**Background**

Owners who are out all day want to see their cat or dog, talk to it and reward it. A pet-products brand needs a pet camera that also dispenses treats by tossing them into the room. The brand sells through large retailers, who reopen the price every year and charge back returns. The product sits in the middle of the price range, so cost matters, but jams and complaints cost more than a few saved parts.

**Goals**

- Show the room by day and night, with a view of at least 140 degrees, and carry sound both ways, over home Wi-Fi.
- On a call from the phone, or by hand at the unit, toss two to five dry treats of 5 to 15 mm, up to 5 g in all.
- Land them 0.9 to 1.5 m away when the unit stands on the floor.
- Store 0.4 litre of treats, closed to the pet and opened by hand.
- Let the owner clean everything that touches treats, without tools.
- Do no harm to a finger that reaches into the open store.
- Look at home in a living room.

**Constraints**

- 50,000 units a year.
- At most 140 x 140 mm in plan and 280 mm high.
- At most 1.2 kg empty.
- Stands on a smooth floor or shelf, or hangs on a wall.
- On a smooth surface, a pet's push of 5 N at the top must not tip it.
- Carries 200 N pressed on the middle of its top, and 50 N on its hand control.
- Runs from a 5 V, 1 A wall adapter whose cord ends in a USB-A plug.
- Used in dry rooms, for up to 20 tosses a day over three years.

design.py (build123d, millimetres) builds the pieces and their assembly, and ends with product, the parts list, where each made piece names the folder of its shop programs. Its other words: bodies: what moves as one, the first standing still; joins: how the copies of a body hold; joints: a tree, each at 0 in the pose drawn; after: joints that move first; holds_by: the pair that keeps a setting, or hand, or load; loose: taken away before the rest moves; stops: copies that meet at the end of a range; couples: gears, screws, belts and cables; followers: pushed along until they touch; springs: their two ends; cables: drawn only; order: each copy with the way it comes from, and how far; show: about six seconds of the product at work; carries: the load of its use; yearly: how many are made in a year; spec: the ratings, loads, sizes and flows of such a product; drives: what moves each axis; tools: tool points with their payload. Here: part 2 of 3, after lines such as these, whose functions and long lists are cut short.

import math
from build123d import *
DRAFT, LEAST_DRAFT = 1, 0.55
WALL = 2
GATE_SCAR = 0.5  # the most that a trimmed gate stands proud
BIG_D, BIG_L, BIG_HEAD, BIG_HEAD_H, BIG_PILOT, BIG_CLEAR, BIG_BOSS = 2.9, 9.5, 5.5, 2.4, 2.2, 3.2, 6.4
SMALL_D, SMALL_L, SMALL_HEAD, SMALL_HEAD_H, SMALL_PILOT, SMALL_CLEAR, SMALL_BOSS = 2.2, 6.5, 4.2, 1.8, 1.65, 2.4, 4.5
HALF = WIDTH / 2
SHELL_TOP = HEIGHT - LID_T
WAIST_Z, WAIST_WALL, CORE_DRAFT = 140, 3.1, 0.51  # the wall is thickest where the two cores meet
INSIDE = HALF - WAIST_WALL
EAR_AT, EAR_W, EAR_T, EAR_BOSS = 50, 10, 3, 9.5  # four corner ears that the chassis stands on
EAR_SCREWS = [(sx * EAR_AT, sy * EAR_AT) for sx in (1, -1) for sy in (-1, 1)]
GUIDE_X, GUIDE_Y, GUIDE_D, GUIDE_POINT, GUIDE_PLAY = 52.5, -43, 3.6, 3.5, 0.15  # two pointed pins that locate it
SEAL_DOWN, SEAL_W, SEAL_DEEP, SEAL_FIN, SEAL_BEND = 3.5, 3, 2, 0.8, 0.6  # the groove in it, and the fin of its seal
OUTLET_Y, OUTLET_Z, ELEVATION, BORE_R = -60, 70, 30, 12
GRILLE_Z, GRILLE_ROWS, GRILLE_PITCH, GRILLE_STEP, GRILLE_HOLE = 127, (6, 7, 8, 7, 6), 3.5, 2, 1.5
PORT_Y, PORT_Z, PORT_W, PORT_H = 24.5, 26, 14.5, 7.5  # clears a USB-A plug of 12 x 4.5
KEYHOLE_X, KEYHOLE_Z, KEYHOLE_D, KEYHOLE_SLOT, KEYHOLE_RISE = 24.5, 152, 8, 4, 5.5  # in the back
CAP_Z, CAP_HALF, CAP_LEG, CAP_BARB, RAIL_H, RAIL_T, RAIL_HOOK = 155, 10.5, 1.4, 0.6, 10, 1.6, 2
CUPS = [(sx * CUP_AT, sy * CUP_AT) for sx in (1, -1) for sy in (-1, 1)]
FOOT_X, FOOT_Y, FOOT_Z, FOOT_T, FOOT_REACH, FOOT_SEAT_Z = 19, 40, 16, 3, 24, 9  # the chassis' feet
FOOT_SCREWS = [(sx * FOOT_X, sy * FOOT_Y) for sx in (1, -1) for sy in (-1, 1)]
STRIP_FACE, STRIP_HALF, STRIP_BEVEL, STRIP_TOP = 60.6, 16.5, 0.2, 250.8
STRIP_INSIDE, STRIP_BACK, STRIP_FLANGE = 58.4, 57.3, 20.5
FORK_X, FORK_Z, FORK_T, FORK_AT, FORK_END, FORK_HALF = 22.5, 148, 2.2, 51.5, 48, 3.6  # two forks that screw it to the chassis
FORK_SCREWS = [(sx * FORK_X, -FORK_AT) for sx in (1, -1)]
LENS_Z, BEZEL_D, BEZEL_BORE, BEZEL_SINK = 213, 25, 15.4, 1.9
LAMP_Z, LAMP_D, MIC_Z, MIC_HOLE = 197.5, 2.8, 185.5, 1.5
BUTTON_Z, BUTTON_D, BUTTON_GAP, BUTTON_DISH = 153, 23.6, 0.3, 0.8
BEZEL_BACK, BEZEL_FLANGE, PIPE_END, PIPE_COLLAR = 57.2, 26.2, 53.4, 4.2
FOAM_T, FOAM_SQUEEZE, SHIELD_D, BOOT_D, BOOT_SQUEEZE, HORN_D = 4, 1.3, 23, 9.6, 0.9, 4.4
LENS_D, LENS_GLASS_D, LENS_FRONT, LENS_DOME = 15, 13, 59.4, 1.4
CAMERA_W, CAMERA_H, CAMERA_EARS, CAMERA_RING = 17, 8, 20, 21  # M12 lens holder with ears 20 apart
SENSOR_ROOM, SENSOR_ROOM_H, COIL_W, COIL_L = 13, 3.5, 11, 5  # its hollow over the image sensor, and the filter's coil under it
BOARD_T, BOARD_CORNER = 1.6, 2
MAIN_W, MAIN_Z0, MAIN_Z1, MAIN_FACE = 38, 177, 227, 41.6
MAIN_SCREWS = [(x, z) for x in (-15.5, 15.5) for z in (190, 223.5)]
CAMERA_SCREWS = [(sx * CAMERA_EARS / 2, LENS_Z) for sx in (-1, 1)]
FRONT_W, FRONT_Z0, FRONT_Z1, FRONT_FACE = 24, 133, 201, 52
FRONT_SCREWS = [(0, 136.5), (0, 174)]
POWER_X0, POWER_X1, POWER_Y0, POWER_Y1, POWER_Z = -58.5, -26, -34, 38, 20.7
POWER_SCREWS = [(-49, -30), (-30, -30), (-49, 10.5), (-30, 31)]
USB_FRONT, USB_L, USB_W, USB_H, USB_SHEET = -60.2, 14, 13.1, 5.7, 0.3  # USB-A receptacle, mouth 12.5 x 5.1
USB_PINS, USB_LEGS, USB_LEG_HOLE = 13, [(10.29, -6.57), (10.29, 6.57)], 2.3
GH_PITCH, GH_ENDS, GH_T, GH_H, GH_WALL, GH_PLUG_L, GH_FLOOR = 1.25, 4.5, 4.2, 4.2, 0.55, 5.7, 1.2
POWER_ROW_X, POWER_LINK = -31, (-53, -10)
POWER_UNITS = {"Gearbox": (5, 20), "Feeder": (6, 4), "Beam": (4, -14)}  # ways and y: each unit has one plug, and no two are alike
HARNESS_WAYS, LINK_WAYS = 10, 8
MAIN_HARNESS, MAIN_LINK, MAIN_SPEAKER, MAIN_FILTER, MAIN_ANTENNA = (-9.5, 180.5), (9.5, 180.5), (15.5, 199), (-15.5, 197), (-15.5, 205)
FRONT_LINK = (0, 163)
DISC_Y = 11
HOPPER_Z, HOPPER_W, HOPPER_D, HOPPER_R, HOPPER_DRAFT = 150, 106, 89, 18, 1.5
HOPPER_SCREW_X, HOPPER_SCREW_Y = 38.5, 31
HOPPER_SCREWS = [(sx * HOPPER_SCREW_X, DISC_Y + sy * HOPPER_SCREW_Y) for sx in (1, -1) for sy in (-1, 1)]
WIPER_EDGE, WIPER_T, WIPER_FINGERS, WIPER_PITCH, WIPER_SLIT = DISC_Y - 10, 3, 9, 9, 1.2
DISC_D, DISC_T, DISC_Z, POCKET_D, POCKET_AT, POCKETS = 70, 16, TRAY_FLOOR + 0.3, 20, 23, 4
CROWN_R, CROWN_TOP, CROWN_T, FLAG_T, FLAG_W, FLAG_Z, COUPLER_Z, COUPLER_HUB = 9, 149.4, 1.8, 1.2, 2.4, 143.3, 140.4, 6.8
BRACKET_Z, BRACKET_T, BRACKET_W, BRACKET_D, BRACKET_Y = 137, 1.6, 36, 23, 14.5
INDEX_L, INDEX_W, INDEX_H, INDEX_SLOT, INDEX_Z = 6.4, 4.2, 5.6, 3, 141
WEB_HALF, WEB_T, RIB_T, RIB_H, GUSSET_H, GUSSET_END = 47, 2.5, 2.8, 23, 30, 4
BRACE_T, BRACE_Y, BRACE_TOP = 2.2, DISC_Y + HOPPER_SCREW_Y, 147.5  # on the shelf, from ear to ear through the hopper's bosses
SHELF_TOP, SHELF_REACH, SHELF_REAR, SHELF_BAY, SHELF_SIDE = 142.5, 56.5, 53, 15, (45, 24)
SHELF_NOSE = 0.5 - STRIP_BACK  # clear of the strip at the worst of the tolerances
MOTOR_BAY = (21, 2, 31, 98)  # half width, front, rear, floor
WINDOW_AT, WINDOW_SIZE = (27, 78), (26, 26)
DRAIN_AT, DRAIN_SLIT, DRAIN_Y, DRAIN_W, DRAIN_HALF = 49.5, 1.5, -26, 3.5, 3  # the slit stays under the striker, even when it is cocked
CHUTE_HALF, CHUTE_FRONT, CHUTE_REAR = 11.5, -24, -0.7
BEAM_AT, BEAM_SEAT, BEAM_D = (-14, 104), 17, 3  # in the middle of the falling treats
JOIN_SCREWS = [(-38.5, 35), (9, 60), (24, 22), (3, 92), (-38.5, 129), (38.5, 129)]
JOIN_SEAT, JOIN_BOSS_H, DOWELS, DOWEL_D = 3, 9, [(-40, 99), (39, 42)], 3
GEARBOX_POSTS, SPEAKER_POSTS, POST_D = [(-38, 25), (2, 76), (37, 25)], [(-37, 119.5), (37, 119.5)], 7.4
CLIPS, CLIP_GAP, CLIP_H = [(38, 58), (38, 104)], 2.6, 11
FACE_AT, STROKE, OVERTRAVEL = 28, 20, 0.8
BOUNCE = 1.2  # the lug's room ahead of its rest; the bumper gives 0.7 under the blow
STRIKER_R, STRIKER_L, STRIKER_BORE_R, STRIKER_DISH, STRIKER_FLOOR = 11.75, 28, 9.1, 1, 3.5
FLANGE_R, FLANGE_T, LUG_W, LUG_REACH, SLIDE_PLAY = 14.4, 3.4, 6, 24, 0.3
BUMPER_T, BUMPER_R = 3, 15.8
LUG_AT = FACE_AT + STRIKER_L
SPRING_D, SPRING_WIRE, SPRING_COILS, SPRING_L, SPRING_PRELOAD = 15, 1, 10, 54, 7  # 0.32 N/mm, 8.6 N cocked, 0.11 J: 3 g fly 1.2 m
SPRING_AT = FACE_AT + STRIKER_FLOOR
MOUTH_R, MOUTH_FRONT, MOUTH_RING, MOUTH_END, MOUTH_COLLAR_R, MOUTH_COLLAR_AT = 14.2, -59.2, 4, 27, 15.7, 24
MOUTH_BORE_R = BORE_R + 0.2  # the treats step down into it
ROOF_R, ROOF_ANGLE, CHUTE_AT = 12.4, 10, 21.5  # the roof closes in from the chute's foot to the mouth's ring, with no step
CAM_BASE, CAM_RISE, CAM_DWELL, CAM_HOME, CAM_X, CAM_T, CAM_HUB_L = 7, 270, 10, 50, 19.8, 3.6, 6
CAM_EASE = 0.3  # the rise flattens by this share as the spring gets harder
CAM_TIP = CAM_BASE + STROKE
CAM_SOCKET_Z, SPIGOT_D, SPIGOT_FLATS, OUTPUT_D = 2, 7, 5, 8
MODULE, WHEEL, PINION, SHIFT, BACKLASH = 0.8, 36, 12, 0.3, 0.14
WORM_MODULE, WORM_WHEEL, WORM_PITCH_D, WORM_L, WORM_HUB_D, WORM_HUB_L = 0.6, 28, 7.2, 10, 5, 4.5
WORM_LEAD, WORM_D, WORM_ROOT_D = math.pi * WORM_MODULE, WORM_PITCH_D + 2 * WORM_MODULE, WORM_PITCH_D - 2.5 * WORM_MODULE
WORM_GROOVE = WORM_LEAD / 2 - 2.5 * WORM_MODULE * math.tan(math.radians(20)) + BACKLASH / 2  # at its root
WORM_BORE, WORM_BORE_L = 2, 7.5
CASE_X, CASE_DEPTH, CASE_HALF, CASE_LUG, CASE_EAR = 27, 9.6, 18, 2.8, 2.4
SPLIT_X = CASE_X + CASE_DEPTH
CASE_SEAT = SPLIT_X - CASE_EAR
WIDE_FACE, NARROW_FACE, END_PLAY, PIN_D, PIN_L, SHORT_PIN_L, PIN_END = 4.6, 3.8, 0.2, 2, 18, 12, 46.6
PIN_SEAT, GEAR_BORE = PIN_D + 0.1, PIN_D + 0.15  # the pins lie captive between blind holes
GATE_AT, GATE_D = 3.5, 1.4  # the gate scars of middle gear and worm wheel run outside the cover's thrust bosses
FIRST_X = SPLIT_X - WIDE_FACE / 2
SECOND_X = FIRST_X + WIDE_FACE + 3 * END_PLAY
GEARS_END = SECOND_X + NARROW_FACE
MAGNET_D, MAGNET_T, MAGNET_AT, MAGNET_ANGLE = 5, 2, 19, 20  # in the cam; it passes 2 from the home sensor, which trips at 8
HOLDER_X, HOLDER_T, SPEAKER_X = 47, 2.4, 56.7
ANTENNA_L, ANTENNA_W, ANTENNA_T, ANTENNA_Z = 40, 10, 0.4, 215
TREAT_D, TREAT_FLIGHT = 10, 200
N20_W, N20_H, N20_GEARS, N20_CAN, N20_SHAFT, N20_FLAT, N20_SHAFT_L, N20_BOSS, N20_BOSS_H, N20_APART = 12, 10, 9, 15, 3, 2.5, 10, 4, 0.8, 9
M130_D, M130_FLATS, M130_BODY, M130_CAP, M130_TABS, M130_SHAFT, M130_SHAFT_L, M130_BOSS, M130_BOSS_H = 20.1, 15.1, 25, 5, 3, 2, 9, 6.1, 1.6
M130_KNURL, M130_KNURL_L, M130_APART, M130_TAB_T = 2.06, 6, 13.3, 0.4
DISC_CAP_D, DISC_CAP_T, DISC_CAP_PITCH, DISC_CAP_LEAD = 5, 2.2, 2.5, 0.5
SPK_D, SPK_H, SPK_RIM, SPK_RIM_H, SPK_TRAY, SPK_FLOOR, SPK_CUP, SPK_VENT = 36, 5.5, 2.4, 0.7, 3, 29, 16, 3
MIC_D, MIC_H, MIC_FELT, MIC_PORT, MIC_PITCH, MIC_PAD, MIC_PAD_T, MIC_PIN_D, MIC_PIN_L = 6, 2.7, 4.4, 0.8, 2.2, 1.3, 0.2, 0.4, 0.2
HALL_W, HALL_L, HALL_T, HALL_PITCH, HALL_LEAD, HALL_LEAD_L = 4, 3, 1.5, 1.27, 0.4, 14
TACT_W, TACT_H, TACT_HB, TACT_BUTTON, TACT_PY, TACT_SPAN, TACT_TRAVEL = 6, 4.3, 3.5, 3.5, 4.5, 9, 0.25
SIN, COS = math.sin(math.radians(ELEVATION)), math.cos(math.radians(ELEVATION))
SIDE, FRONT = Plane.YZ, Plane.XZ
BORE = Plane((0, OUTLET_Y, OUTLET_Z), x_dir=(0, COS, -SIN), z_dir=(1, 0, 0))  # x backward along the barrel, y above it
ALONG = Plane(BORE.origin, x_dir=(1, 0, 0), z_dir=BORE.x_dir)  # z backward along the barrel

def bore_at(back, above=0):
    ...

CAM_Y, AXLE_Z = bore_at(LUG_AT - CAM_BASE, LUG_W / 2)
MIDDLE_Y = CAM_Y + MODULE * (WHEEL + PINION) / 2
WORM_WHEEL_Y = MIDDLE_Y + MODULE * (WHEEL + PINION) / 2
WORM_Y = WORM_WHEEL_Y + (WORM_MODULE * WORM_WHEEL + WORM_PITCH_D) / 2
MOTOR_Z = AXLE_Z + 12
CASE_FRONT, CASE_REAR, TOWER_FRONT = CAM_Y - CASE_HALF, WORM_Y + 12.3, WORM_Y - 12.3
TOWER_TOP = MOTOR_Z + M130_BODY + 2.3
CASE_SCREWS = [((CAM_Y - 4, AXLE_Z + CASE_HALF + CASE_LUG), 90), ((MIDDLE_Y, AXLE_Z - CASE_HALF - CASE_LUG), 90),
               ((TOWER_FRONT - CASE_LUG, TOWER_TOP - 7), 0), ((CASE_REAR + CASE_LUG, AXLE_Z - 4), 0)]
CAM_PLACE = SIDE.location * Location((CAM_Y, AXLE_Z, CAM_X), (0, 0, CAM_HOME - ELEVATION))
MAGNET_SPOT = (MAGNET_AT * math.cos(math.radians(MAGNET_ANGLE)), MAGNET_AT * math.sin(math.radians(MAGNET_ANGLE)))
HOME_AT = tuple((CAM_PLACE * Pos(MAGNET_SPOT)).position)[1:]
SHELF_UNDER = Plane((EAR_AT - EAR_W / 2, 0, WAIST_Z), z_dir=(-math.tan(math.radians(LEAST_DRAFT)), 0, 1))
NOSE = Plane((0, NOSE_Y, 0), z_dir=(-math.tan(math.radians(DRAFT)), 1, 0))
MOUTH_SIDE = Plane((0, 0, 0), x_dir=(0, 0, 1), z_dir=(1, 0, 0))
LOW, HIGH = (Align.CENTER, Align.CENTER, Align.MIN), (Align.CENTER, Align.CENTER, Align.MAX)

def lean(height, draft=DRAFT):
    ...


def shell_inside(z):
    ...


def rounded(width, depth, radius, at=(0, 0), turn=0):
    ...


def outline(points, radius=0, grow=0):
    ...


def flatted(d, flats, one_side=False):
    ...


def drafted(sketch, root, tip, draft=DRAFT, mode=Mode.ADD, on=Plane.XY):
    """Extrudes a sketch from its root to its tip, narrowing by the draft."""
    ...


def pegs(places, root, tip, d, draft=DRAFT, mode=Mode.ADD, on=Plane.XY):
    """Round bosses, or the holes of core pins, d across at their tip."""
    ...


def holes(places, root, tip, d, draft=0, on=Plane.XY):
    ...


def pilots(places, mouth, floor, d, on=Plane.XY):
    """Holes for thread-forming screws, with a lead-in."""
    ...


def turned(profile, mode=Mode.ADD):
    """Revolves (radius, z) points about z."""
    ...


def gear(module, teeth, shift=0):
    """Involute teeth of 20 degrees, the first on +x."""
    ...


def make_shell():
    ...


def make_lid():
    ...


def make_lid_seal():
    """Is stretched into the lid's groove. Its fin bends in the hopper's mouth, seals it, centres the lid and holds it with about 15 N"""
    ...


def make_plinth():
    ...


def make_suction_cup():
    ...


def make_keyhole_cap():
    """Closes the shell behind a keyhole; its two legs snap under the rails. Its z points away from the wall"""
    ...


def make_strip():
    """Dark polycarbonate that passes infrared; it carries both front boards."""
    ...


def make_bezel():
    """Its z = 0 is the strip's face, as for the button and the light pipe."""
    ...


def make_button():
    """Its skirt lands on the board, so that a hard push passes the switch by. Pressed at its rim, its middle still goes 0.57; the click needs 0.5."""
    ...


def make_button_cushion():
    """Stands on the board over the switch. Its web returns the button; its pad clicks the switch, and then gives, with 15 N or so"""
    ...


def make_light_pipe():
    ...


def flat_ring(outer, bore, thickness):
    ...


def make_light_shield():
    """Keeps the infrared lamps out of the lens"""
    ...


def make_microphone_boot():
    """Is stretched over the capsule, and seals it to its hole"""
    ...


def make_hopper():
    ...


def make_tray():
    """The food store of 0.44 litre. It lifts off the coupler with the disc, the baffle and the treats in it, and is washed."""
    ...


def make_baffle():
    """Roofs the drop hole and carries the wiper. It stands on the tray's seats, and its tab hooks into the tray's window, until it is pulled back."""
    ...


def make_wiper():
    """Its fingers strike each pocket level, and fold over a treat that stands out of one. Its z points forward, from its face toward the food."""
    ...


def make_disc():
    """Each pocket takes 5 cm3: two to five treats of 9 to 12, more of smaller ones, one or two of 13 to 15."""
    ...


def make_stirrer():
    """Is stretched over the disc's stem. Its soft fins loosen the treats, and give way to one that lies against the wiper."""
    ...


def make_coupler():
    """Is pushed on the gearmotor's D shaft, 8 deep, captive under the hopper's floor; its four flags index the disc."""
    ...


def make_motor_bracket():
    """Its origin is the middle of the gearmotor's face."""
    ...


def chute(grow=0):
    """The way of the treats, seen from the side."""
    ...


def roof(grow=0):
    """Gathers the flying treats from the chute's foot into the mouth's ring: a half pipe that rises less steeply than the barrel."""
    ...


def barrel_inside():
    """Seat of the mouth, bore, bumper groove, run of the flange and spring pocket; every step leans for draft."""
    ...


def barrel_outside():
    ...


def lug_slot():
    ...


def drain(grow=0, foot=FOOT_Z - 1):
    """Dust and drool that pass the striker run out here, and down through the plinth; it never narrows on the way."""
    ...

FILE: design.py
def chassis_half(right):
    """One half, built on the +x side: web, ribs, feet, shelf, half a chute and half a barrel."""
    side_x, side_y = SHELF_SIDE
    bay_x, bay_front, bay_rear, bay_floor = MOTOR_BAY
    on_half = lambda places: [p for p in places if p[0] > 0]
    with BuildPart(mode=Mode.PRIVATE) as shelf:
        drafted(outline([(0, -WEB_HALF), (SHELF_BAY, -WEB_HALF), (SHELF_BAY, SHELF_NOSE), (49, SHELF_NOSE), (SHELF_REACH, -50), (SHELF_REACH, -side_y - 6), (side_x, -side_y),
                         (side_x, side_y), (SHELF_REACH, side_y + 6), (SHELF_REACH, 51), (51, SHELF_REACH), (44, SHELF_REACH), (41, SHELF_REAR), (0, SHELF_REAR)]),
                SHELF_TOP, WAIST_Z - 1, 0)
        chamfer(shelf.edges().group_by(Axis.Y)[0].sort_by(Axis.Z)[-1], 1)  # leads the strip in
        split(bisect_by=SHELF_UNDER)
    with BuildPart(mode=Mode.PRIVATE) as barrel:
        revolve(BORE * barrel_outside(), Axis(BORE.origin, BORE.x_dir), 180)
        split(bisect_by=NOSE)
        drafted(mouth_window(WALL), 2 * BORE_R, ROOF_R + 2.2, mode=Mode.SUBTRACT, on=BORE)
    with BuildPart(mode=Mode.PRIVATE) as room:  # the wall fills the mouth's window, flush with its bore
        revolve(BORE * barrel_inside(), Axis(BORE.origin, BORE.x_dir), 180)
        drafted(mouth_window(0.1), MOUTH_COLLAR_R + 0.5, 0, LEAST_DRAFT, Mode.SUBTRACT, BORE)
        revolve(BORE * outline([(-12, 0), (-12, MOUTH_BORE_R), (MOUTH_END, MOUTH_BORE_R), (MOUTH_END + 0.3, BORE_R), (LUG_AT, BORE_R), (LUG_AT, 0)]), Axis(BORE.origin, BORE.x_dir), 180)
    with BuildPart() as half:
        for y in (-1, 1):
            drafted(rounded(RIB_T, SHELF_TOP - FOOT_Z, 0, (y * (WEB_HALF - RIB_T / 2), (SHELF_TOP + FOOT_Z) / 2 - 1)), 0, side_x, LEAST_DRAFT, on=SIDE)
        drafted(outline([(RIB_H, 0), (RIB_H, WAIST_Z - GUSSET_H), (side_x, WAIST_Z - GUSSET_END), (HALF, WAIST_Z - GUSSET_END), (HALF, 0)]), -HALF, HALF, 0, Mode.SUBTRACT, FRONT)
        for y in (-1, 1):
            drafted(rounded(2 * (WEB_HALF - FOOT_Y) + 1, 2 * FOOT_T, 0, (y * FOOT_Y, FOOT_Z)), 0, FOOT_REACH, on=SIDE)
        drafted(rounded(2 * WEB_HALF - 2, SHELF_TOP - FOOT_Z, 0, (0, (SHELF_TOP + FOOT_Z) / 2 - 1)), 0, WEB_T, 0, on=SIDE)
        drafted(chute(2.2), 0, CHUTE_HALF + WALL, on=SIDE)
        add(shelf.part)
        split(bisect_by=Plane.XY.offset(FOOT_Z))
        split(bisect_by=Plane.XY.offset(SHELF_TOP), keep=Keep.BOTTOM)
        add([barrel.part, roof(WALL)])
        drafted(drain(WALL, FOOT_Z), 0, DRAIN_HALF + WALL, on=SIDE)
        # bosses for the plinth, the hopper and the strip; holes for the shell's screws and guide pins
        pegs(on_half(FOOT_SCREWS), FOOT_Z, FOOT_SEAT_Z, BIG_BOSS)
        pilots(on_half(FOOT_SCREWS), FOOT_SEAT_Z, FOOT_Z + 1.2, BIG_PILOT)
        pegs(on_half(HOPPER_SCREWS), SHELF_TOP, HOPPER_Z, BIG_BOSS)
        brace = [(HOPPER_SCREW_X, BRACE_Y), (EAR_AT - 4.5, EAR_AT - 3)]
        brace = [(x, -y) for x, y in brace[::-1]] + brace
        drafted(outline([(x - BRACE_T / 2, y) for x, y in brace] + [(x + BRACE_T / 2, y * (1 - BRACE_T / 2 / EAR_AT)) for x, y in brace[::-1]]), SHELF_TOP, BRACE_TOP)
        pilots(on_half(HOPPER_SCREWS), HOPPER_Z, SHELF_TOP - 1, BIG_PILOT)
        pegs(on_half(FORK_SCREWS), SHELF_TOP, FORK_Z + lean(STRIP_BACK - FORK_AT, LEAST_DRAFT), SMALL_BOSS)
        pilots(on_half(FORK_SCREWS), FORK_Z + 0.1, SHELF_TOP, SMALL_PILOT)
        holes(on_half(EAR_SCREWS), SHELF_TOP, WAIST_Z - 0.5, BIG_CLEAR, LEAST_DRAFT)
        with BuildSketch(Plane.XY.offset(SHELF_TOP)):
            with Locations((GUIDE_X, GUIDE_Y)):  # round on the right, and a slot for the shrinkage on the left
                Circle((GUIDE_D + GUIDE_PLAY) / 2) if right else SlotCenterToCenter(0.8, GUIDE_D + GUIDE_PLAY)
        extrude(amount=WAIST_Z - 0.5 - SHELF_TOP, mode=Mode.SUBTRACT)
        pegs([BEAM_AT], CHUTE_HALF + 1, BEAM_SEAT, BIG_BOSS, on=SIDE)
        if right:
            pegs(JOIN_SCREWS, WEB_T, JOIN_BOSS_H, BIG_BOSS, on=SIDE)
            pilots(JOIN_SCREWS, 0, JOIN_BOSS_H - 1.4, BIG_PILOT, SIDE)
            pegs(DOWELS, 0, -WALL, DOWEL_D - 0.2, 2, on=SIDE)
            for places, top in ((GEARBOX_POSTS, CASE_SEAT), (SPEAKER_POSTS, HOLDER_X)):  # hollow posts
                pegs(places, WEB_T, top, POST_D, LEAST_DRAFT, on=SIDE)
                holes(places, 0, top - BIG_L - 1, POST_D - 3.2, LEAST_DRAFT, SIDE)
                pilots(places, top, top - BIG_L + 0.6, BIG_PILOT, SIDE)
            drafted(lug_slot(), BORE_R + 1, CAM_X, 0, Mode.SUBTRACT, BORE)
        else:
            pegs(JOIN_SCREWS, WEB_T, JOIN_SEAT, BIG_BOSS + 0.6, on=SIDE)
            holes(JOIN_SCREWS, 0, JOIN_SEAT, BIG_CLEAR, on=SIDE)
            holes(DOWELS, 0, WEB_T, DOWEL_D + 0.1, on=SIDE)
            pegs([(y + k * (CLIP_GAP + 2.4) / 2, z) for y, z in CLIPS for k in (-1, 1)], WEB_T, CLIP_H, 2.4, on=SIDE)  # the harness wedges between each pair
        add([room.part, roof()], mode=Mode.SUBTRACT)
        drafted(chute(), 0, CHUTE_HALF, mode=Mode.SUBTRACT, on=SIDE)
        holes([BEAM_AT], BEAM_SEAT, CHUTE_HALF - 1, BEAM_D + 0.1, on=SIDE)
        # room for the gearmotor, a window for the leads, and the drain under the striker
        drafted(outline([(-1, bay_front), (bay_x, bay_front), (bay_x, bay_rear), (-1, bay_rear)]), SHELF_TOP, bay_floor, 0, Mode.SUBTRACT)
        drafted(rounded(*WINDOW_SIZE, 5, WINDOW_AT), 0, WEB_T, 0, Mode.SUBTRACT, SIDE)
        drafted(drain(), 0, DRAIN_HALF, mode=Mode.SUBTRACT, on=SIDE)
    return half.part


def make_chassis_right():
    return chassis_half(True)


def make_chassis_left():
    with BuildPart() as half:
        mirror(chassis_half(False), Plane.YZ)
    return half.part


def mouth_window(inset=0):
    """The mouth's upper half behind its front ring, which the chassis fills."""
    edge = (MOUTH_FRONT + MOUTH_RING - OUTLET_Y) / COS
    with BuildSketch() as sketch:
        add(outline([(edge, 0), (MOUTH_END + 5, -1), (MOUTH_END + 5, 20), (edge - 20 * SIN / COS, 20)], grow=-inset))
        fillet(sketch.vertices().sort_by_distance((edge, 0))[0], 8 - inset)
    return sketch.sketch


def make_barrel_mouth():
    """A ring and a trough; its z runs backward along the barrel from the outlet."""
    with BuildPart() as mouth:
        turned([(MOUTH_BORE_R, MOUTH_END), (MOUTH_BORE_R + lean(MOUTH_END + 10, 0.75), -10), (MOUTH_R - lean(MOUTH_COLLAR_AT + 10, 0.75), -10),
                (MOUTH_R, MOUTH_COLLAR_AT), (MOUTH_COLLAR_R - 0.05, MOUTH_COLLAR_AT + 0.1), (MOUTH_COLLAR_R, MOUTH_END)])
        split(bisect_by=Plane((0, 0, (MOUTH_FRONT - OUTLET_Y) / COS), z_dir=(0, -SIN, COS)))
        split(bisect_by=Plane((0, MOUTH_COLLAR_R - GATE_SCAR, 0), z_dir=(0, -1, 0)))  # a flat on the collar, for the gate's scar
        extrude(MOUTH_SIDE * mouth_window(), 20, both=True, mode=Mode.SUBTRACT)
    return mouth.part


def make_striker():
    """Its z runs backward from the rim of its cup."""
    end, spigot = STRIKER_L + FLANGE_T, SPRING_D / 2 - SPRING_WIRE - 0.4
    nose = STRIKER_R - lean(STRIKER_L, LEAST_DRAFT)
    with BuildPart() as striker:
        turned([(0, STRIKER_DISH), (5, STRIKER_DISH), (nose - 1.4, 0), (nose - 0.3, 0), (nose, 0.3), (STRIKER_R, STRIKER_L), (FLANGE_R - 0.06, STRIKER_L), (FLANGE_R, end),
                (STRIKER_BORE_R + 0.6, end), (STRIKER_BORE_R, end - 0.6), (STRIKER_BORE_R - lean(STRIKER_L, LEAST_DRAFT), STRIKER_FLOOR), (spigot, STRIKER_FLOOR),
                (spigot - 0.3, STRIKER_FLOOR + 8), (spigot - 1.6, STRIKER_FLOOR + 8), (spigot - 1.8, STRIKER_FLOOR), (0, STRIKER_FLOOR)])
        drafted(rounded(LUG_REACH - BORE_R, LUG_W, 0, ((LUG_REACH + BORE_R) / 2, 0)), end, STRIKER_L, LEAST_DRAFT)
    return striker.part


def make_spring():
    return flat_ring(SPRING_D, SPRING_D - 2 * SPRING_WIRE, SPRING_L)


def make_bumper():
    return flat_ring(2 * BUMPER_R, 2 * (BORE_R + 0.2), BUMPER_T)


def snail(inset=0):
    """The cam's outline: its tip lies on +x, and it turns counter-clockwise."""
    low, high = CAM_BASE - BOUNCE - inset, CAM_TIP - inset
    at = lambda radius, angle: (radius * math.cos(math.radians(angle)), radius * math.sin(math.radians(angle)))
    spiral = [at(high - (high - low) * u * (1 - CAM_EASE + CAM_EASE * u), CAM_DWELL + CAM_RISE * u) for u in (k / 24 for k in range(25))]
    with BuildSketch() as sketch:
        with BuildLine():
            tip, root = at(high, math.degrees(inset / high)), at(low, 6 + math.degrees(inset / low))
            ThreePointArc(tip, at(high, CAM_DWELL / 2), spiral[0])
            for k in range(0, 24, 2):
                ThreePointArc(*spiral[k:k + 3])
            ThreePointArc(spiral[-1], at(low, -40), root)
            Line(root, tip)
        make_face()
    return sketch.sketch


def make_cam():
    with BuildPart() as cam:
        loft([snail(), Pos(Z=CAM_T) * snail(lean(CAM_T))], ruled=True)
        with BuildSketch(Plane.XY.offset(CAM_T)):
            add(snail(2))
            add(outline([(0, 0), (CAM_TIP, 0), (CAM_TIP, -CAM_TIP), (-CAM_TIP, -CAM_TIP)]), mode=Mode.SUBTRACT)
        extrude(amount=CAM_SOCKET_Z - CAM_T, mode=Mode.SUBTRACT)
        pegs([MAGNET_SPOT], CAM_SOCKET_Z, CAM_T, MAGNET_D + 2.6, 0)
        holes([MAGNET_SPOT], CAM_T, CAM_T - MAGNET_T, MAGNET_D + 0.1)
        pegs([(0, 0)], CAM_SOCKET_Z, CAM_HUB_L, SPIGOT_D + 3.2)
        drafted(flatted(SPIGOT_D + 0.1, SPIGOT_FLATS + 0.1), CAM_HUB_L, CAM_SOCKET_Z, LEAST_DRAFT, Mode.SUBTRACT)
        drafted(rounded(SPIGOT_D - 0.4, 2, 0.8), CAM_SOCKET_Z, CAM_SOCKET_Z - GATE_SCAR, mode=Mode.SUBTRACT)  # room for the spigot's gate scar
        holes([(0, 0)], 0, CAM_SOCKET_Z, SMALL_CLEAR)
    return cam.part


def wheel_recess(face, depth, inner, outer):
    turned([(inner, face), (outer, face), (outer - 0.2, face + depth), (inner + 0.2, face + depth)], Mode.SUBTRACT)


def make_output_gear():
    """The gears' z = 0 is the near face of the first layer of wheels."""
    shoulder, end = CAM_X + CAM_HUB_L - FIRST_X, CAM_X + CAM_SOCKET_Z - FIRST_X
    with BuildPart() as wheel:
        drafted(gear(MODULE, WHEEL, -SHIFT), 0, WIDE_FACE, 0)
        wheel_recess(WIDE_FACE, -2.4, 3, 11)
        pegs([(0, 0)], 0, shoulder, OUTPUT_D - 0.15, LEAST_DRAFT)
        drafted(flatted(SPIGOT_D, SPIGOT_FLATS), shoulder, end, LEAST_DRAFT)
        pegs([(0, 0)], WIDE_FACE, GEARS_END - FIRST_X, 5.6)
        pilots([(0, 0)], end, -1.5, SMALL_PILOT)
        holes([(0, 0)], GEARS_END - FIRST_X, PIN_END - SHORT_PIN_L - END_PLAY - FIRST_X, GEAR_BORE)
    return wheel.part


def make_middle_gear():
    top = GEARS_END - FIRST_X
    with BuildPart() as wheel:
        drafted(gear(MODULE, PINION, SHIFT), 0, SECOND_X - FIRST_X, 0)
        drafted(gear(MODULE, WHEEL, -SHIFT), SECOND_X - FIRST_X, top, 0)
        wheel_recess(top, -1.8, GATE_AT + GATE_D / 2 + 0.1, 11)
        holes([(0, 0)], 0, top, GEAR_BORE)
    return wheel.part


def make_worm_wheel():
    top = GEARS_END - FIRST_X
    with BuildPart() as wheel:
        drafted(gear(WORM_MODULE, WORM_WHEEL), 0, WIDE_FACE, 0)
        drafted(gear(MODULE, PINION, SHIFT), WIDE_FACE, top, 0)
        wheel_recess(0, 2.4, 3, 5.8)
        holes([(0, 0)], 0, top, GEAR_BORE)
    return wheel.part


def make_worm():
    """One start, right-handed, lead angle 4.8 degrees. Its origin is the middle of the thread; the motor lies at +z, and takes its 2 N of thrust."""
    top, end = WORM_L / 2 + WORM_HUB_L, WORM_L / 2
    root, over = WORM_ROOT_D / 2, WORM_D / 2 + 0.2
    wide = WORM_GROOVE / 2 + lean(over - root, 20)
    with BuildPart(mode=Mode.PRIVATE) as groove:
        section = Plane.XZ * outline([(root, -WORM_GROOVE / 2), (over, -wide), (over, wide), (root, WORM_GROOVE / 2)])
        sweep(section, Edge.make_helix(WORM_LEAD, WORM_LEAD, root), is_frenet=True)
    with BuildPart() as worm:
        turned([(0, -end), (WORM_D / 2, -end), (WORM_D / 2, end), (WORM_HUB_D / 2, end),
                (WORM_HUB_D / 2, top - 0.3), (WORM_HUB_D / 2 - 0.3, top), (WORM_BORE / 2 + 0.2, top), (WORM_BORE / 2, top - 0.2), (WORM_BORE / 2, top - WORM_BORE_L),
                (0, top - WORM_BORE_L - 0.6)])
        for turn in range(-4, 4):
            add(Pos(Z=turn * WORM_LEAD) * groove.part, mode=Mode.SUBTRACT)
    return worm.part


def case_outline():
    low, high = AXLE_Z - CASE_HALF, AXLE_Z + CASE_HALF
    with BuildSketch() as sketch:
        add(outline([(CASE_FRONT, low), (CASE_REAR, low), (CASE_REAR, TOWER_TOP), (TOWER_FRONT, TOWER_TOP), (TOWER_FRONT, high), (CASE_FRONT, high)]))
        fillet(sketch.vertices().group_by(Axis.X)[0], CASE_HALF - 2)
        fillet(sketch.vertices().group_by(Axis.X)[-1] + sketch.vertices().group_by(Axis.Y)[-1].sort_by(Axis.X)[:1], 2.5)
    return sketch.sketch


def case_room():
    low, high, rear = AXLE_Z - CASE_HALF + WALL, AXLE_Z + CASE_HALF - WALL, CASE_REAR - WALL
    with BuildSketch() as sketch:
        add(outline([(CASE_FRONT + WALL, low), (rear, low), (rear, MOTOR_Z - WALL), (TOWER_FRONT, MOTOR_Z - WALL), (TOWER_FRONT, high), (CASE_FRONT + WALL, high)]))
        fillet(sketch.vertices().group_by(Axis.X)[0], CASE_HALF - 2 - WALL)
    return sketch.sketch


def motor_openings(mode=Mode.SUBTRACT):
    """Seats of the motor's two bearing bosses, and the holes of its terminals."""
    pegs([(SPLIT_X, WORM_Y)], AXLE_Z, TOWER_TOP + 1, M130_BOSS + 0.1, 0, mode)
    pegs([(SPLIT_X, WORM_Y + k * M130_APART / 2) for k in (-1, 1)], MOTOR_Z + 1, TOWER_TOP + 1, 3.4, 0, mode)


def case_half(way, lug_height):
    """What both halves of the gear case share: the tray, the motor's cradle and four lugs. The gears run in grease."""
    drafted(case_outline(), SPLIT_X, SPLIT_X + way * CASE_DEPTH, on=SIDE)
    for place, turn in CASE_SCREWS:
        drafted(rounded(2 * CASE_LUG + 2.4, 5, 2.4, place, turn), SPLIT_X, SPLIT_X + way * lug_height, LEAST_DRAFT, on=SIDE)
    for room in (case_room(), rounded(M130_D + 0.2, M130_BODY + 0.2, 0, (WORM_Y, MOTOR_Z + M130_BODY / 2))):
        drafted(room, SPLIT_X, SPLIT_X + way * (CASE_DEPTH - WALL), LEAST_DRAFT, Mode.SUBTRACT, SIDE)
    motor_openings()


def make_gear_case():
    axles, thrust = [(MIDDLE_Y, AXLE_Z), (WORM_WHEEL_Y, AXLE_Z)], FIRST_X - END_PLAY
    with BuildPart() as case:
        for place, toward in zip(GEARBOX_POSTS, ((CAM_Y, AXLE_Z), (MIDDLE_Y, AXLE_Z), (GEARBOX_POSTS[2][0], AXLE_Z))):  # ears for the chassis' posts
            with BuildSketch(SIDE.offset(CASE_SEAT)):
                SlotCenterPoint(tuple((a + b) / 2 for a, b in zip(place, toward)), place, POST_D + 2.6)
                with Locations(place):
                    Circle(BIG_CLEAR / 2, mode=Mode.SUBTRACT)
            extrude(amount=CASE_EAR)
        case_half(-1, CASE_DEPTH - WALL)
        pegs(axles, CASE_X + WALL, thrust, 5.4, on=SIDE)
        holes(axles, thrust, PIN_END - PIN_L, PIN_SEAT, on=SIDE)
        pegs([(CAM_Y, AXLE_Z)], CASE_X + WALL, thrust, OUTPUT_D + 3.6, on=SIDE)
        holes([(CAM_Y, AXLE_Z)], thrust, CASE_X, OUTPUT_D + 0.1, LEAST_DRAFT, SIDE)
        pilots([place for place, _ in CASE_SCREWS], SPLIT_X, SPLIT_X - SMALL_L + 0.3, SMALL_PILOT, SIDE)
        drafted(rounded(HALL_L + 1.4, HALL_W + 2.6, 0.5, (HOME_AT[0] - 0.6, HOME_AT[1])), CASE_X, CASE_X - HALL_T, 0, on=SIDE)  # the home sensor's seat
        drafted(rounded(HALL_L + 1.2, HALL_W + 0.2, 0, (HOME_AT[0] + 0.5, HOME_AT[1])), CASE_X, CASE_X - HALL_T, 0, Mode.SUBTRACT, SIDE)
    return case.part


def make_gear_cover():
    axles, thrust, floor = [(y, AXLE_Z) for y in (CAM_Y, MIDDLE_Y, WORM_WHEEL_Y)], GEARS_END + END_PLAY, SPLIT_X + CASE_DEPTH - WALL
    with BuildPart() as cover:
        case_half(1, WALL)
        chamfer(cover.faces().sort_by(Axis.X)[-1].edges(), 1)
        pegs(axles, floor, thrust, 5, on=SIDE)
        pegs(axles, floor + WALL, PIN_END + 1.6, 5, on=SIDE)
        holes(axles, thrust, PIN_END + END_PLAY, PIN_SEAT, LEAST_DRAFT, SIDE)
        holes(axles, thrust, thrust + 0.4, PIN_SEAT, 45, SIDE)
        holes([place for place, _ in CASE_SCREWS], SPLIT_X, SPLIT_X + WALL, SMALL_CLEAR, on=SIDE)
    return cover.part


def make_speaker_holder():
    """A cup on two arms, with the speaker's seat and a hole for its leads."""
    seat, r = SPEAKER_X - SPK_RIM_H - 0.5 - HOLDER_X, SPK_D / 2
    ears = [(y, z - GRILLE_Z) for y, z in SPEAKER_POSTS]
    with BuildPart() as holder:
        with BuildSketch():
            for y, z in ears:
                SlotCenterPoint((y / 2, z / 2), (y, z), POST_D + 3.6)
            with Locations(*ears):
                Circle(BIG_CLEAR / 2, mode=Mode.SUBTRACT)
        extrude(amount=HOLDER_T)
        pegs([(0, 0)], 0, seat + 2.2, 2 * r + 3.2)
        holes([(0, 0)], seat + 2.2, seat, 2 * r + 0.2, DRAFT)
        holes([(0, 0)], seat, WALL, 2 * r - 2.4, DRAFT)
        holes([(0, -(SPK_FLOOR + SPK_CUP) / 4)], 0, WALL, 4)
    return holder.part


def make_speaker_gasket():
    return flat_ring(SPK_D, SPK_D - 2 * FOAM_T, FOAM_T)


# Boards, bare

def bare_board(x0, x1, y0, y1, screws, legs=()):
    with BuildPart() as board:
        with BuildSketch():
            with Locations(((x0 + x1) / 2, (y0 + y1) / 2)):
                RectangleRounded(x1 - x0, y1 - y0, BOARD_CORNER)
            with Locations(*screws):
                Circle(SMALL_CLEAR / 2, mode=Mode.SUBTRACT)
            for leg in legs:
                with Locations(leg):
                    Circle(USB_LEG_HOLE / 2, mode=Mode.SUBTRACT)
        extrude(amount=BOARD_T)
    return board.part


MAIN_SHAPE = (-MAIN_W / 2, MAIN_W / 2, MAIN_Z0, MAIN_Z1, MAIN_SCREWS + CAMERA_SCREWS)
FRONT_SHAPE = (-FRONT_W / 2, FRONT_W / 2, FRONT_Z0, FRONT_Z1, FRONT_SCREWS)
POWER_SHAPE = (POWER_X0, POWER_X1, POWER_Y0, POWER_Y1, POWER_SCREWS)


def make_main_board():
    return bare_board(*MAIN_SHAPE)


def make_front_board():
    return bare_board(*FRONT_SHAPE)


def make_power_board():
    return bare_board(*POWER_SHAPE, [(USB_FRONT + x, PORT_Y + y) for x, y in USB_LEGS])


# Bought parts

def pan_screw(d, length, head, high, point):
    with BuildPart() as screw:
        turned([(0, -length), (d * (0.1 if point > 0.5 else 0.38), -length), (d / 2, point - length), (d / 2, 0), (head / 2, 0), (head / 2, 0.55 * high), (0.33 * head, high), (0, high)])
        with Locations((0, 0, high)):
            for turn in (0, 90):
                Box(0.5 * head, 0.12 * head, 0.5 * high, rotation=(0, 0, turn), align=HIGH, mode=Mode.SUBTRACT)
    return screw.part


def make_big_screw():
    return pan_screw(BIG_D, BIG_L, BIG_HEAD, BIG_HEAD_H, 0.8 * BIG_D)


def make_small_screw():
    return pan_screw(SMALL_D, SMALL_L, SMALL_HEAD, SMALL_HEAD_H, 0.8 * SMALL_D)


def make_motor_screw():
    return pan_screw(1.6, 3, 3.2, 1.3, 0.2)


def dowel(length):
    with BuildPart() as pin:
        Cylinder(PIN_D / 2, length, align=LOW)
        chamfer(pin.edges().filter_by(GeomType.CIRCLE), 0.2)
    return pin.part


def make_gear_pin():
    return dowel(PIN_L)


def make_output_pin():
    return dowel(SHORT_PIN_L)


def make_metering_motor():
    end = -N20_GEARS - N20_CAN
    with BuildPart() as motor:
        Box(N20_W, N20_H, 1.5, align=HIGH)
        with Locations((0, 0, -N20_GEARS + 1)):
            Box(N20_W, N20_H, 1, align=HIGH)
        with Locations((N20_W / 2 - 1.1, 1.1 - N20_H / 2, -0.5), (1.1 - N20_W / 2, N20_H / 2 - 1.1, -0.5)):
            Cylinder(1, N20_GEARS - 1, align=HIGH)  # posts between the plates
        with Locations((-1.8, -1.8, 0.8 - N20_GEARS)):
            Cylinder(2.9, 3.2, align=LOW)  # a middle gear
        Cylinder(N20_BOSS / 2, N20_BOSS_H, align=LOW)
        Cylinder(N20_SHAFT / 2 + 0.03, 4, mode=Mode.SUBTRACT)
        with GridLocations(N20_APART, 0, 2, 1):
            Cylinder(0.8, 4, mode=Mode.SUBTRACT)
        drafted(flatted(N20_W, N20_H), -N20_GEARS, end, 0)
        with Locations((0, 0, end)):
            Cylinder(2.5, 1, align=HIGH)  # rear bearing
        with Locations((-4, 0, end), (4, 0, end)):
            Box(0.4, 1.8, 3, align=HIGH)  # terminals
    return motor.part


def make_metering_shaft():
    with BuildPart() as shaft:
        with Locations((0, 0, -4.5)):
            Cylinder(N20_SHAFT / 2, N20_SHAFT_L + 4.5, align=LOW)
        with Locations((0, N20_FLAT - N20_SHAFT / 2, N20_BOSS_H + 0.2)):
            Box(N20_SHAFT, N20_SHAFT, N20_SHAFT_L, align=(Align.CENTER, Align.MIN, Align.MIN), mode=Mode.SUBTRACT)
        with BuildSketch(Plane.XY.offset(-4.5)):
            Circle(3.3)
            with PolarLocations(3.5, 22):
                Rectangle(0.9, 0.5)  # teeth of the last gear
        extrude(amount=2.8)
    return shaft.part


def make_cocking_motor():
    with BuildPart() as motor:
        drafted(flatted(M130_D, M130_FLATS), 0, M130_CAP - M130_BODY, 0)
        fillet(motor.faces().sort_by(Axis.Z)[-1].edges(), 0.9)
        drafted(flatted(M130_D - 1, M130_FLATS - 1), M130_CAP - M130_BODY, -M130_BODY, 0)  # plastic end cap
        Cylinder(M130_BOSS / 2, M130_BOSS_H, align=LOW)
        Cylinder(M130_SHAFT / 2 + 0.02, 2 * M130_BOSS_H + 2, mode=Mode.SUBTRACT)
        with Locations((0, 0, -M130_BODY)):
            Cylinder(M130_BOSS / 2, M130_TABS / 2, align=HIGH)  # rear bearing
            with GridLocations(M130_APART, 0, 2, 1):
                Box(M130_TAB_T, 2, M130_TABS, align=HIGH)  # terminals
    return motor.part

def make_motor_capacitor():
    """Its leads are bent out to the motor's terminals; its origin lies between their ends."""
    reach = (M130_APART - M130_TAB_T) / 2
    with BuildPart() as capacitor:
        with Locations(Location((0, 0, DISC_CAP_D / 2 + 1.5), (90, 0, 0))):
            Cylinder(DISC_CAP_D / 2, DISC_CAP_T)
        fillet(capacitor.edges().filter_by(GeomType.CIRCLE), 0.7)
        for side in (-1, 1):
            with BuildLine(Plane.XZ) as lead:
                FilletPolyline((side * reach, 0), (side * DISC_CAP_PITCH / 2, 0), (side * DISC_CAP_PITCH / 2, DISC_CAP_D / 2 + 1), radius=0.8)
            with BuildSketch(SIDE.offset(side * reach)) as wire:
                Circle(DISC_CAP_LEAD / 2)
            sweep(wire.sketch, lead.wire())
    return capacitor.part


def make_cocking_shaft():
    with BuildPart() as shaft:
        with Locations((0, 0, -M130_BOSS_H - 0.9)):
            Cylinder(M130_SHAFT / 2, M130_SHAFT_L + M130_BOSS_H + 0.9, align=LOW)
        pegs([(0, 0)], M130_SHAFT_L - M130_KNURL_L, M130_SHAFT_L, M130_KNURL, 0)
        chamfer(shaft.edges().group_by(Axis.Z)[-1], 0.2)
    return shaft.part


def make_home_sensor():
    """It lies on its flat back, with its leads toward -x: supply at +y, ground in the middle, output at -y."""
    with BuildPart() as sensor:
        Box(HALL_L, HALL_W, HALL_T, align=LOW)
        chamfer(sensor.edges().group_by(Axis.Z)[-1].filter_by(Axis.X), 0.7)
        with Locations((-(HALL_L + HALL_LEAD_L) / 2, 0, HALL_T / 2)):
            with GridLocations(0, HALL_PITCH, 1, 3):
                Box(HALL_LEAD_L, HALL_LEAD, HALL_LEAD)
    return sensor.part


def make_magnet():
    with BuildPart() as magnet:
        Cylinder(MAGNET_D / 2, MAGNET_T, align=LOW)
        chamfer(magnet.edges().filter_by(GeomType.CIRCLE), 0.15)
    return magnet.part


def make_tact_switch():
    with BuildPart() as body:
        Box(TACT_W, TACT_W, TACT_HB, align=LOW)
        with GridLocations(0, TACT_PY, 1, 2):
            Box(TACT_SPAN, 0.7, 0.3, align=LOW)  # terminals
        holes([(0, 0)], TACT_HB, TACT_HB - 1.3, TACT_BUTTON + 0.2)
    return body.part


def make_tact_plunger():
    with BuildPart() as plunger:
        pegs([(0, 0)], TACT_HB - 0.8, TACT_H, TACT_BUTTON, 0)
        chamfer(plunger.edges().group_by(Axis.Z)[-1], 0.15)
    return plunger.part


def make_speaker():
    a, b, g = SPK_D / 2 - SPK_RIM - 0.8, SPK_FLOOR / 2, -SPK_RIM_H
    with BuildPart() as basket:
        turned([(0, -SPK_TRAY), (b, -SPK_TRAY), (a, g), (SPK_D / 2 - SPK_RIM, g), (SPK_D / 2 - SPK_RIM, 0), (SPK_D / 2, 0), (SPK_D / 2, g - 0.5), (a + 0.5, g - 0.5),
                (b + 0.4, -SPK_TRAY - 0.5), (SPK_CUP / 2, -SPK_TRAY - 0.5), (SPK_CUP / 2, -SPK_H), (0, -SPK_H)])
        with PolarLocations((SPK_CUP + SPK_FLOOR) / 4, 6):
            Cylinder(SPK_VENT / 2, 4 * SPK_H, mode=Mode.SUBTRACT)
        with Locations((0, -(SPK_FLOOR + SPK_CUP) / 4, -SPK_TRAY - 0.5)):
            Box(6, 5, 0.8, align=HIGH)  # terminals
    return basket.part


def make_speaker_cone():
    rim, low = SPK_D / 2 - SPK_RIM - 0.02, 0.6 - SPK_TRAY
    curve = [(rim, -SPK_RIM_H), (rim - 0.8, -SPK_RIM_H), (rim - 2, 0.25 - SPK_RIM_H), (rim - 3.3, -SPK_RIM_H), (5.8, low), (2.9, low + 1.1), (0, low + 1.4)]
    with BuildPart() as cone:
        turned(curve + [(r, z + 0.25) for r, z in curve[::-1]])
    return cone.part


def make_mic_can():
    with BuildPart() as can:
        Cylinder(MIC_D / 2, MIC_H, align=(Align.CENTER, Align.CENTER, Align.MIN))
        fillet(can.edges().group_by(Axis.Z)[-1], 0.25)
        fillet(can.edges().group_by(Axis.Z)[0], 0.15)  # the edge is rolled over the board
        Cylinder(MIC_D / 2 - 0.6, 0.2, align=(Align.CENTER, Align.CENTER, Align.MIN), mode=Mode.SUBTRACT)
        with Locations((0, 0, 0.2)):
            Cylinder(MIC_D / 2 - 0.2, MIC_H - 0.4, align=(Align.CENTER, Align.CENTER, Align.MIN), mode=Mode.SUBTRACT)
        with Locations((0, 0, MIC_H)):
            Cylinder(MIC_PORT / 2, 1, mode=Mode.SUBTRACT)
    return can.part


def make_mic_cloth():
    with BuildPart() as cloth:
        with Locations((0, 0, MIC_H)):
            Cylinder(MIC_FELT / 2, 0.2, align=(Align.CENTER, Align.CENTER, Align.MIN))
    return cloth.part


def make_mic_board():
    with BuildPart() as board:
        with Locations((0, 0, 0.2)):
            Cylinder(MIC_D / 2 - 0.2, 0.4, align=(Align.CENTER, Align.CENTER, Align.MIN))
    return board.part


def make_mic_terminals():
    with BuildPart() as terminals:
        with Locations((-MIC_PITCH / 2, 0, 0.2), (MIC_PITCH / 2, 0, 0.2)):
            Cylinder(MIC_PAD / 2, MIC_PAD_T + 0.2, align=(Align.CENTER, Align.CENTER, Align.MAX))
            Cylinder(MIC_PIN_D / 2, MIC_PIN_L + 0.2, align=(Align.CENTER, Align.CENTER, Align.MAX))
        with Locations((MIC_PITCH / 2, 0, 0.2)):  # the track that joins ground to the can
            Box(MIC_D / 2 - 0.6 - MIC_PITCH / 2, MIC_PAD / 2, 0.05, align=(Align.MIN, Align.CENTER, Align.MAX))
    return terminals.part


def make_camera():
    """Holder and M12 lens barrel, over the main board's image sensor; a coil swings the infrared-cut filter out at night."""
    ring, front = BEZEL_BACK - FOAM_T + FOAM_SQUEEZE - MAIN_FACE, LENS_FRONT - MAIN_FACE
    ears = [(x, 0) for x, _ in CAMERA_SCREWS]
    with BuildPart() as camera:
        Box(CAMERA_W, CAMERA_W, CAMERA_H, align=LOW)
        drafted(rounded(CAMERA_EARS + 5, 5, 2.4), 0, SMALL_L, 0)
        turned([(0, CAMERA_H), (7.2, CAMERA_H), (7.2, ring - 1.5), (CAMERA_RING / 2, ring - 1.5), (CAMERA_RING / 2, ring), (LENS_D / 2, ring), (LENS_D / 2, front - 0.3),
                (LENS_D / 2 - 0.3, front), (LENS_GLASS_D / 2, front), (LENS_GLASS_D / 2, front - 1), (0, front - 1)])
        drafted(rounded(COIL_W, 2 * COIL_L, 2, (0, -CAMERA_W / 2)), 0, CAMERA_H - 1, 0)
        Box(SENSOR_ROOM, SENSOR_ROOM, SENSOR_ROOM_H, align=LOW, mode=Mode.SUBTRACT)
        holes([(0, 0)], front, front - 0.4, LENS_GLASS_D + 0.8)  # the step of the ring that holds the glass
        holes(ears, 0, SMALL_L, SMALL_PILOT)
    return camera.part


def make_lens():
    with BuildPart() as lens:
        with BuildSketch(Plane.XZ):
            with BuildLine():
                Polyline((0, LENS_DOME), (0, -1), (LENS_GLASS_D / 2, -1), (LENS_GLASS_D / 2, 0))
                TangentArc((0, LENS_DOME), (LENS_GLASS_D / 2, 0), tangent=(1, 0))
            make_face()
        revolve(axis=Axis.Z)
    return lens.part


def make_index_sensor():
    with BuildPart() as sensor:
        Box(INDEX_W, INDEX_L, INDEX_H, align=LOW)
        with Locations((0, 0, 1.8)):
            Box(INDEX_W, INDEX_SLOT, INDEX_H, align=LOW, mode=Mode.SUBTRACT)
        with GridLocations(2, 3.8, 2, 2):
            Box(0.4, 0.4, 6, align=HIGH)  # leads
    return sensor.part


def make_beam_lamp():
    with BuildPart() as lamp:
        pegs([(0, 0)], 0, 1, 3.8, 0)
        pegs([(0, 0)], 1, 5.2, BEAM_D, 0)
        fillet(lamp.edges().group_by(Axis.Z)[-1], 1.4)
        with GridLocations(2.54, 0, 2, 1):
            Box(0.5, 0.5, 4, align=HIGH)  # leads
    return lamp.part


def make_usb_socket():
    """Its origin lies on the board under the middle of its mouth, which faces -x."""
    middle = PORT_Z - POWER_Z - BOARD_T
    with BuildPart() as shell:
        drafted(rounded(USB_W, USB_H, 0.5, (0, middle)), 0, USB_L, 0, on=SIDE)
        for x, y in USB_LEGS:
            with Locations((x, y, 0)):
                Box(3.6, 0.5, middle, align=LOW)  # a shoulder that stands on the board
                Box(2.1, 0.5, BOARD_T + 1, align=HIGH)  # and its leg
        drafted(rounded(USB_W - 2 * USB_SHEET, USB_H - 2 * USB_SHEET, 0.2, (0, middle)), 0, USB_L, 0, Mode.SUBTRACT, SIDE)
    return shell.part


def make_usb_tongue():
    middle = PORT_Z - POWER_Z - BOARD_T
    with BuildPart() as tongue:
        drafted(rounded(USB_W - 2 * USB_SHEET, USB_H - 2 * USB_SHEET, 0.2, (0, middle)), 9, USB_L, 0, on=SIDE)
        drafted(rounded(11.1, 1.84, 0, (0, middle + 1)), 0.4, 9, 0, on=SIDE)
    return tongue.part


def plug_body(ways, grow=0):
    """A plug's section, with the key that lets it in one way only."""
    wide, thick = (ways - 1) * GH_PITCH + GH_ENDS - 2 * GH_WALL + grow, GH_T - 2 * GH_WALL + grow
    return outline([(-wide / 2, -thick / 2), (wide / 2, -thick / 2), (wide / 2, thick / 2 - 1), (wide / 2 - 1, thick / 2), (1 - wide / 2, thick / 2), (-wide / 2, thick / 2 - 1)])


def make_socket(ways):
    with BuildPart() as socket:
        Box((ways - 1) * GH_PITCH + GH_ENDS, GH_T, GH_H, align=LOW)
        drafted(plug_body(ways), GH_H, GH_FLOOR, 0, Mode.SUBTRACT)
    return socket.part


def make_plug(ways):
    with BuildPart() as plug:
        drafted(plug_body(ways, 0.02), GH_FLOOR, GH_FLOOR + GH_PLUG_L, 0)
        with Locations((0, 0, GH_FLOOR + GH_PLUG_L)):
            with GridLocations(GH_PITCH, 0, ways, 1):
                Box(0.9, 1.2, 1, align=HIGH, mode=Mode.SUBTRACT)
    return plug.part


def make_antenna():
    with BuildPart() as antenna:
        drafted(rounded(ANTENNA_L, ANTENNA_W, 1), 0, ANTENNA_T, 0)
        with Locations((-ANTENNA_L / 2 + 4, 0, ANTENNA_T)):
            Box(4, 2, 1, align=LOW)  # the soldered end of its lead
    return antenna.part


def make_treat():
    with BuildPart() as treat:
        Sphere(TREAT_D / 2)
    return treat.part


# Places

def facing(point, way, across=None):
    return Plane(point, x_dir=across, z_dir=way).location


def in_front(x, z, depth):
    return FRONT.location * Pos(x, z, depth)


def on_side(y, z, x, turn=0):
    return SIDE.location * Location((y, z, x), (0, 0, turn))


UP, DOWN, RIGHT, LEFT, BACK, FORE = (0, 0, 1), (0, 0, -1), (1, 0, 0), (-1, 0, 0), (0, 1, 0), (0, -1, 0)
MAIN_BACK, FRONT_BACK, POWER_TOP = BOARD_T - MAIN_FACE, BOARD_T - FRONT_FACE, POWER_Z + BOARD_T
METERING = Pos(0, DISC_Y, BRACKET_Z)
COCKING = facing((SPLIT_X, WORM_Y, MOTOR_Z), DOWN, BACK)
INDEX = Pos(0, DISC_Y + CROWN_R, INDEX_Z)
BEAM_LAMP, BEAM_RECEIVER = [facing((side * (BEAM_SEAT + 1), *BEAM_AT), (-side, 0, 0), BACK) for side in (-1, 1)]
TREAT_AT = (0, *bore_at(FACE_AT - TREAT_D / 2 + 0.4, TREAT_D / 2 - MOUTH_BORE_R))
SPEAKER = on_side(0, GRILLE_Z, SPEAKER_X)
MIC = in_front(0, MIC_Z, FRONT_FACE + MIC_PAD_T)
ANTENNA = facing((-shell_inside(ANTENNA_Z), 0, ANTENNA_Z), (1, 0, lean(1, CORE_DRAFT)), BACK)
HOME = facing((CASE_X, *HOME_AT), LEFT, FORE)
UNIT_SOCKETS = {name: facing((POWER_ROW_X, y, POWER_TOP), UP, BACK) for name, (_, y) in POWER_UNITS.items()}
HARNESS_SOCKETS = [facing((*POWER_LINK, POWER_TOP), UP, BACK), facing((MAIN_HARNESS[0], MAIN_BACK + GH_T / 2, MAIN_HARNESS[1] + GH_H / 2), DOWN, RIGHT)]
LINK_SOCKETS = [facing((x, back + GH_T / 2, z + GH_H / 2), DOWN, RIGHT) for (x, z), back in ((MAIN_LINK, MAIN_BACK), (FRONT_LINK, FRONT_BACK))]
FILTER_SOCKET = facing((MAIN_FILTER[0] + GH_H / 2, -MAIN_FACE - GH_T / 2, MAIN_FILTER[1]), LEFT, UP)
SPEAKER_SOCKET = facing((MAIN_SPEAKER[0] - GH_H / 2, MAIN_BACK + GH_T / 2, MAIN_SPEAKER[1]), RIGHT, UP)

if __name__ == "__main__":
    cup, cap, big, small, tiny = make_suction_cup(), make_keyhole_cap(), make_big_screw(), make_small_screw(), make_motor_screw()
    pin, lamp = make_gear_pin(), make_beam_lamp()
    sockets, plugs = ({ways: make(ways) for ways in (2, 4, 5, 6, LINK_WAYS, HARNESS_WAYS)} for make in (make_socket, make_plug))
    assembly = Compound(children=[
        Location() * make_shell(),  # Shell-1
        Pos(Z=SHELL_TOP) * make_lid(),  # Lid-1
        Pos(Z=SHELL_TOP - SEAL_DOWN) * make_lid_seal(),  # Lid seal-1
        Location() * make_plinth(),  # Plinth-1
        *[Pos(x, y) * cup for x, y in CUPS],  # Suction cup
        *[in_front(x, CAP_Z, 0.05 - INSIDE) * cap for x in (-KEYHOLE_X, KEYHOLE_X)],  # Keyhole cap
        ANTENNA * make_antenna(),  # Antenna-1
        Location() * make_strip(),  # Strip-1
        in_front(0, LENS_Z, STRIP_FACE) * make_bezel(),  # Bezel-1
        in_front(0, BUTTON_Z, STRIP_FACE) * make_button(),  # Button-1
        in_front(0, BUTTON_Z, FRONT_FACE) * make_button_cushion(),  # Button cushion-1
        in_front(0, LAMP_Z, STRIP_FACE) * make_light_pipe(),  # Light pipe-1
        in_front(0, LENS_Z, BEZEL_BACK - FOAM_T + FOAM_SQUEEZE) * make_light_shield(),  # Light shield-1
        in_front(0, LENS_Z, MAIN_FACE) * make_camera(),  # Camera-1
        in_front(0, LENS_Z, LENS_FRONT) * make_lens(),  # Lens-1
        in_front(0, 0, MAIN_FACE - BOARD_T) * make_main_board(),  # Main board-1
        in_front(0, 0, FRONT_FACE - BOARD_T) * make_front_board(),  # Front board-1
        MIC * make_mic_can(),  # Microphone-1
        MIC * make_mic_cloth(),  # Microphone cloth-1
        MIC * make_mic_board(),  # Microphone back-1
        MIC * make_mic_terminals(),  # Microphone terminals-1
        in_front(0, MIC_Z, FRONT_FACE) * make_microphone_boot(),  # Microphone boot-1
        in_front(0, BUTTON_Z, FRONT_FACE) * make_tact_switch(),  # Tact switch-1
        in_front(0, BUTTON_Z, FRONT_FACE) * make_tact_plunger(),  # Tact plunger-1
        Pos(Z=POWER_Z) * make_power_board(),  # Power board-1
        Pos(USB_FRONT, PORT_Y, POWER_TOP) * make_usb_socket(),  # USB socket-1
        Pos(USB_FRONT, PORT_Y, POWER_TOP) * make_usb_tongue(),  # USB tongue-1
        Location() * make_hopper(),  # Hopper-1
        Location() * make_tray(),  # Tray-1
        Location() * make_baffle(),  # Baffle-1
        in_front(0, 0, -WIPER_EDGE) * make_wiper(),  # Wiper-1
        Pos(0, DISC_Y, DISC_Z) * make_disc(),  # Metering disc-1
        Pos(0, DISC_Y, DISC_Z + DISC_T) * make_stirrer(),  # Stirrer-1
        Pos(0, DISC_Y) * make_coupler(),  # Coupler-1
        METERING * make_motor_bracket(),  # Motor bracket-1
        METERING * make_metering_motor(),  # Metering motor-1
        METERING * make_metering_shaft(),  # Metering shaft-1
        INDEX * make_index_sensor(),  # Index sensor-1
        Location() * make_chassis_left(),  # Chassis left-1
        Location() * make_chassis_right(),  # Chassis right-1
        ALONG.location * make_barrel_mouth(),  # Barrel mouth-1
        ALONG.location * Pos(Z=FACE_AT) * make_striker(),  # Striker-1
        ALONG.location * Pos(Z=SPRING_AT) * make_spring(),  # Spring-1
        ALONG.location * Pos(Z=LUG_AT - BUMPER_T) * make_bumper(),  # Bumper-1
        Pos(TREAT_AT) * make_treat(),  # Treat-1
        BEAM_LAMP * lamp,  # Beam lamp-1
        BEAM_RECEIVER * lamp,  # Beam receiver-1
        Location() * make_gear_case(),  # Gear case-1
        Location() * make_gear_cover(),  # Gear cover-1
        CAM_PLACE * make_cam(),  # Cam-1
        CAM_PLACE * Pos(*MAGNET_SPOT, CAM_T - MAGNET_T) * make_magnet(),  # Home magnet-1
        on_side(CAM_Y, AXLE_Z, FIRST_X, CAM_HOME - ELEVATION) * make_output_gear(),  # Output gear-1
        on_side(MIDDLE_Y, AXLE_Z, FIRST_X, 180 / PINION) * make_middle_gear(),  # Middle gear-1
        on_side(WORM_WHEEL_Y, AXLE_Z, FIRST_X) * make_worm_wheel(),  # Worm wheel-1
        facing((SPLIT_X, WORM_Y, AXLE_Z), UP, FORE) * make_worm(),  # Worm-1
        *[on_side(y, AXLE_Z, PIN_END - PIN_L) * pin for y in (MIDDLE_Y, WORM_WHEEL_Y)],  # Gear pin
        on_side(CAM_Y, AXLE_Z, PIN_END - SHORT_PIN_L) * make_output_pin(),  # Output pin-1
        COCKING * make_cocking_motor(),  # Cocking motor-1
        COCKING * make_cocking_shaft(),  # Cocking shaft-1
        facing((SPLIT_X, WORM_Y, MOTOR_Z + M130_BODY + M130_TABS - 0.3), UP, BACK) * make_motor_capacitor(),  # Motor capacitor-1
        HOME * make_home_sensor(),  # Home sensor-1
        on_side(0, GRILLE_Z, HOLDER_X) * make_speaker_holder(),  # Speaker holder-1
        SPEAKER * make_speaker(),  # Speaker-1
        SPEAKER * make_speaker_cone(),  # Speaker cone-1
        SPEAKER * make_speaker_gasket(),  # Speaker gasket-1
        UNIT_SOCKETS["Gearbox"] * sockets[5],  # Gearbox socket-1
        UNIT_SOCKETS["Feeder"] * sockets[6],  # Feeder socket-1
        UNIT_SOCKETS["Beam"] * sockets[4],  # Beam socket-1
        HARNESS_SOCKETS[0] * sockets[HARNESS_WAYS],  # Harness socket-1
        HARNESS_SOCKETS[1] * sockets[HARNESS_WAYS],  # Main socket-1
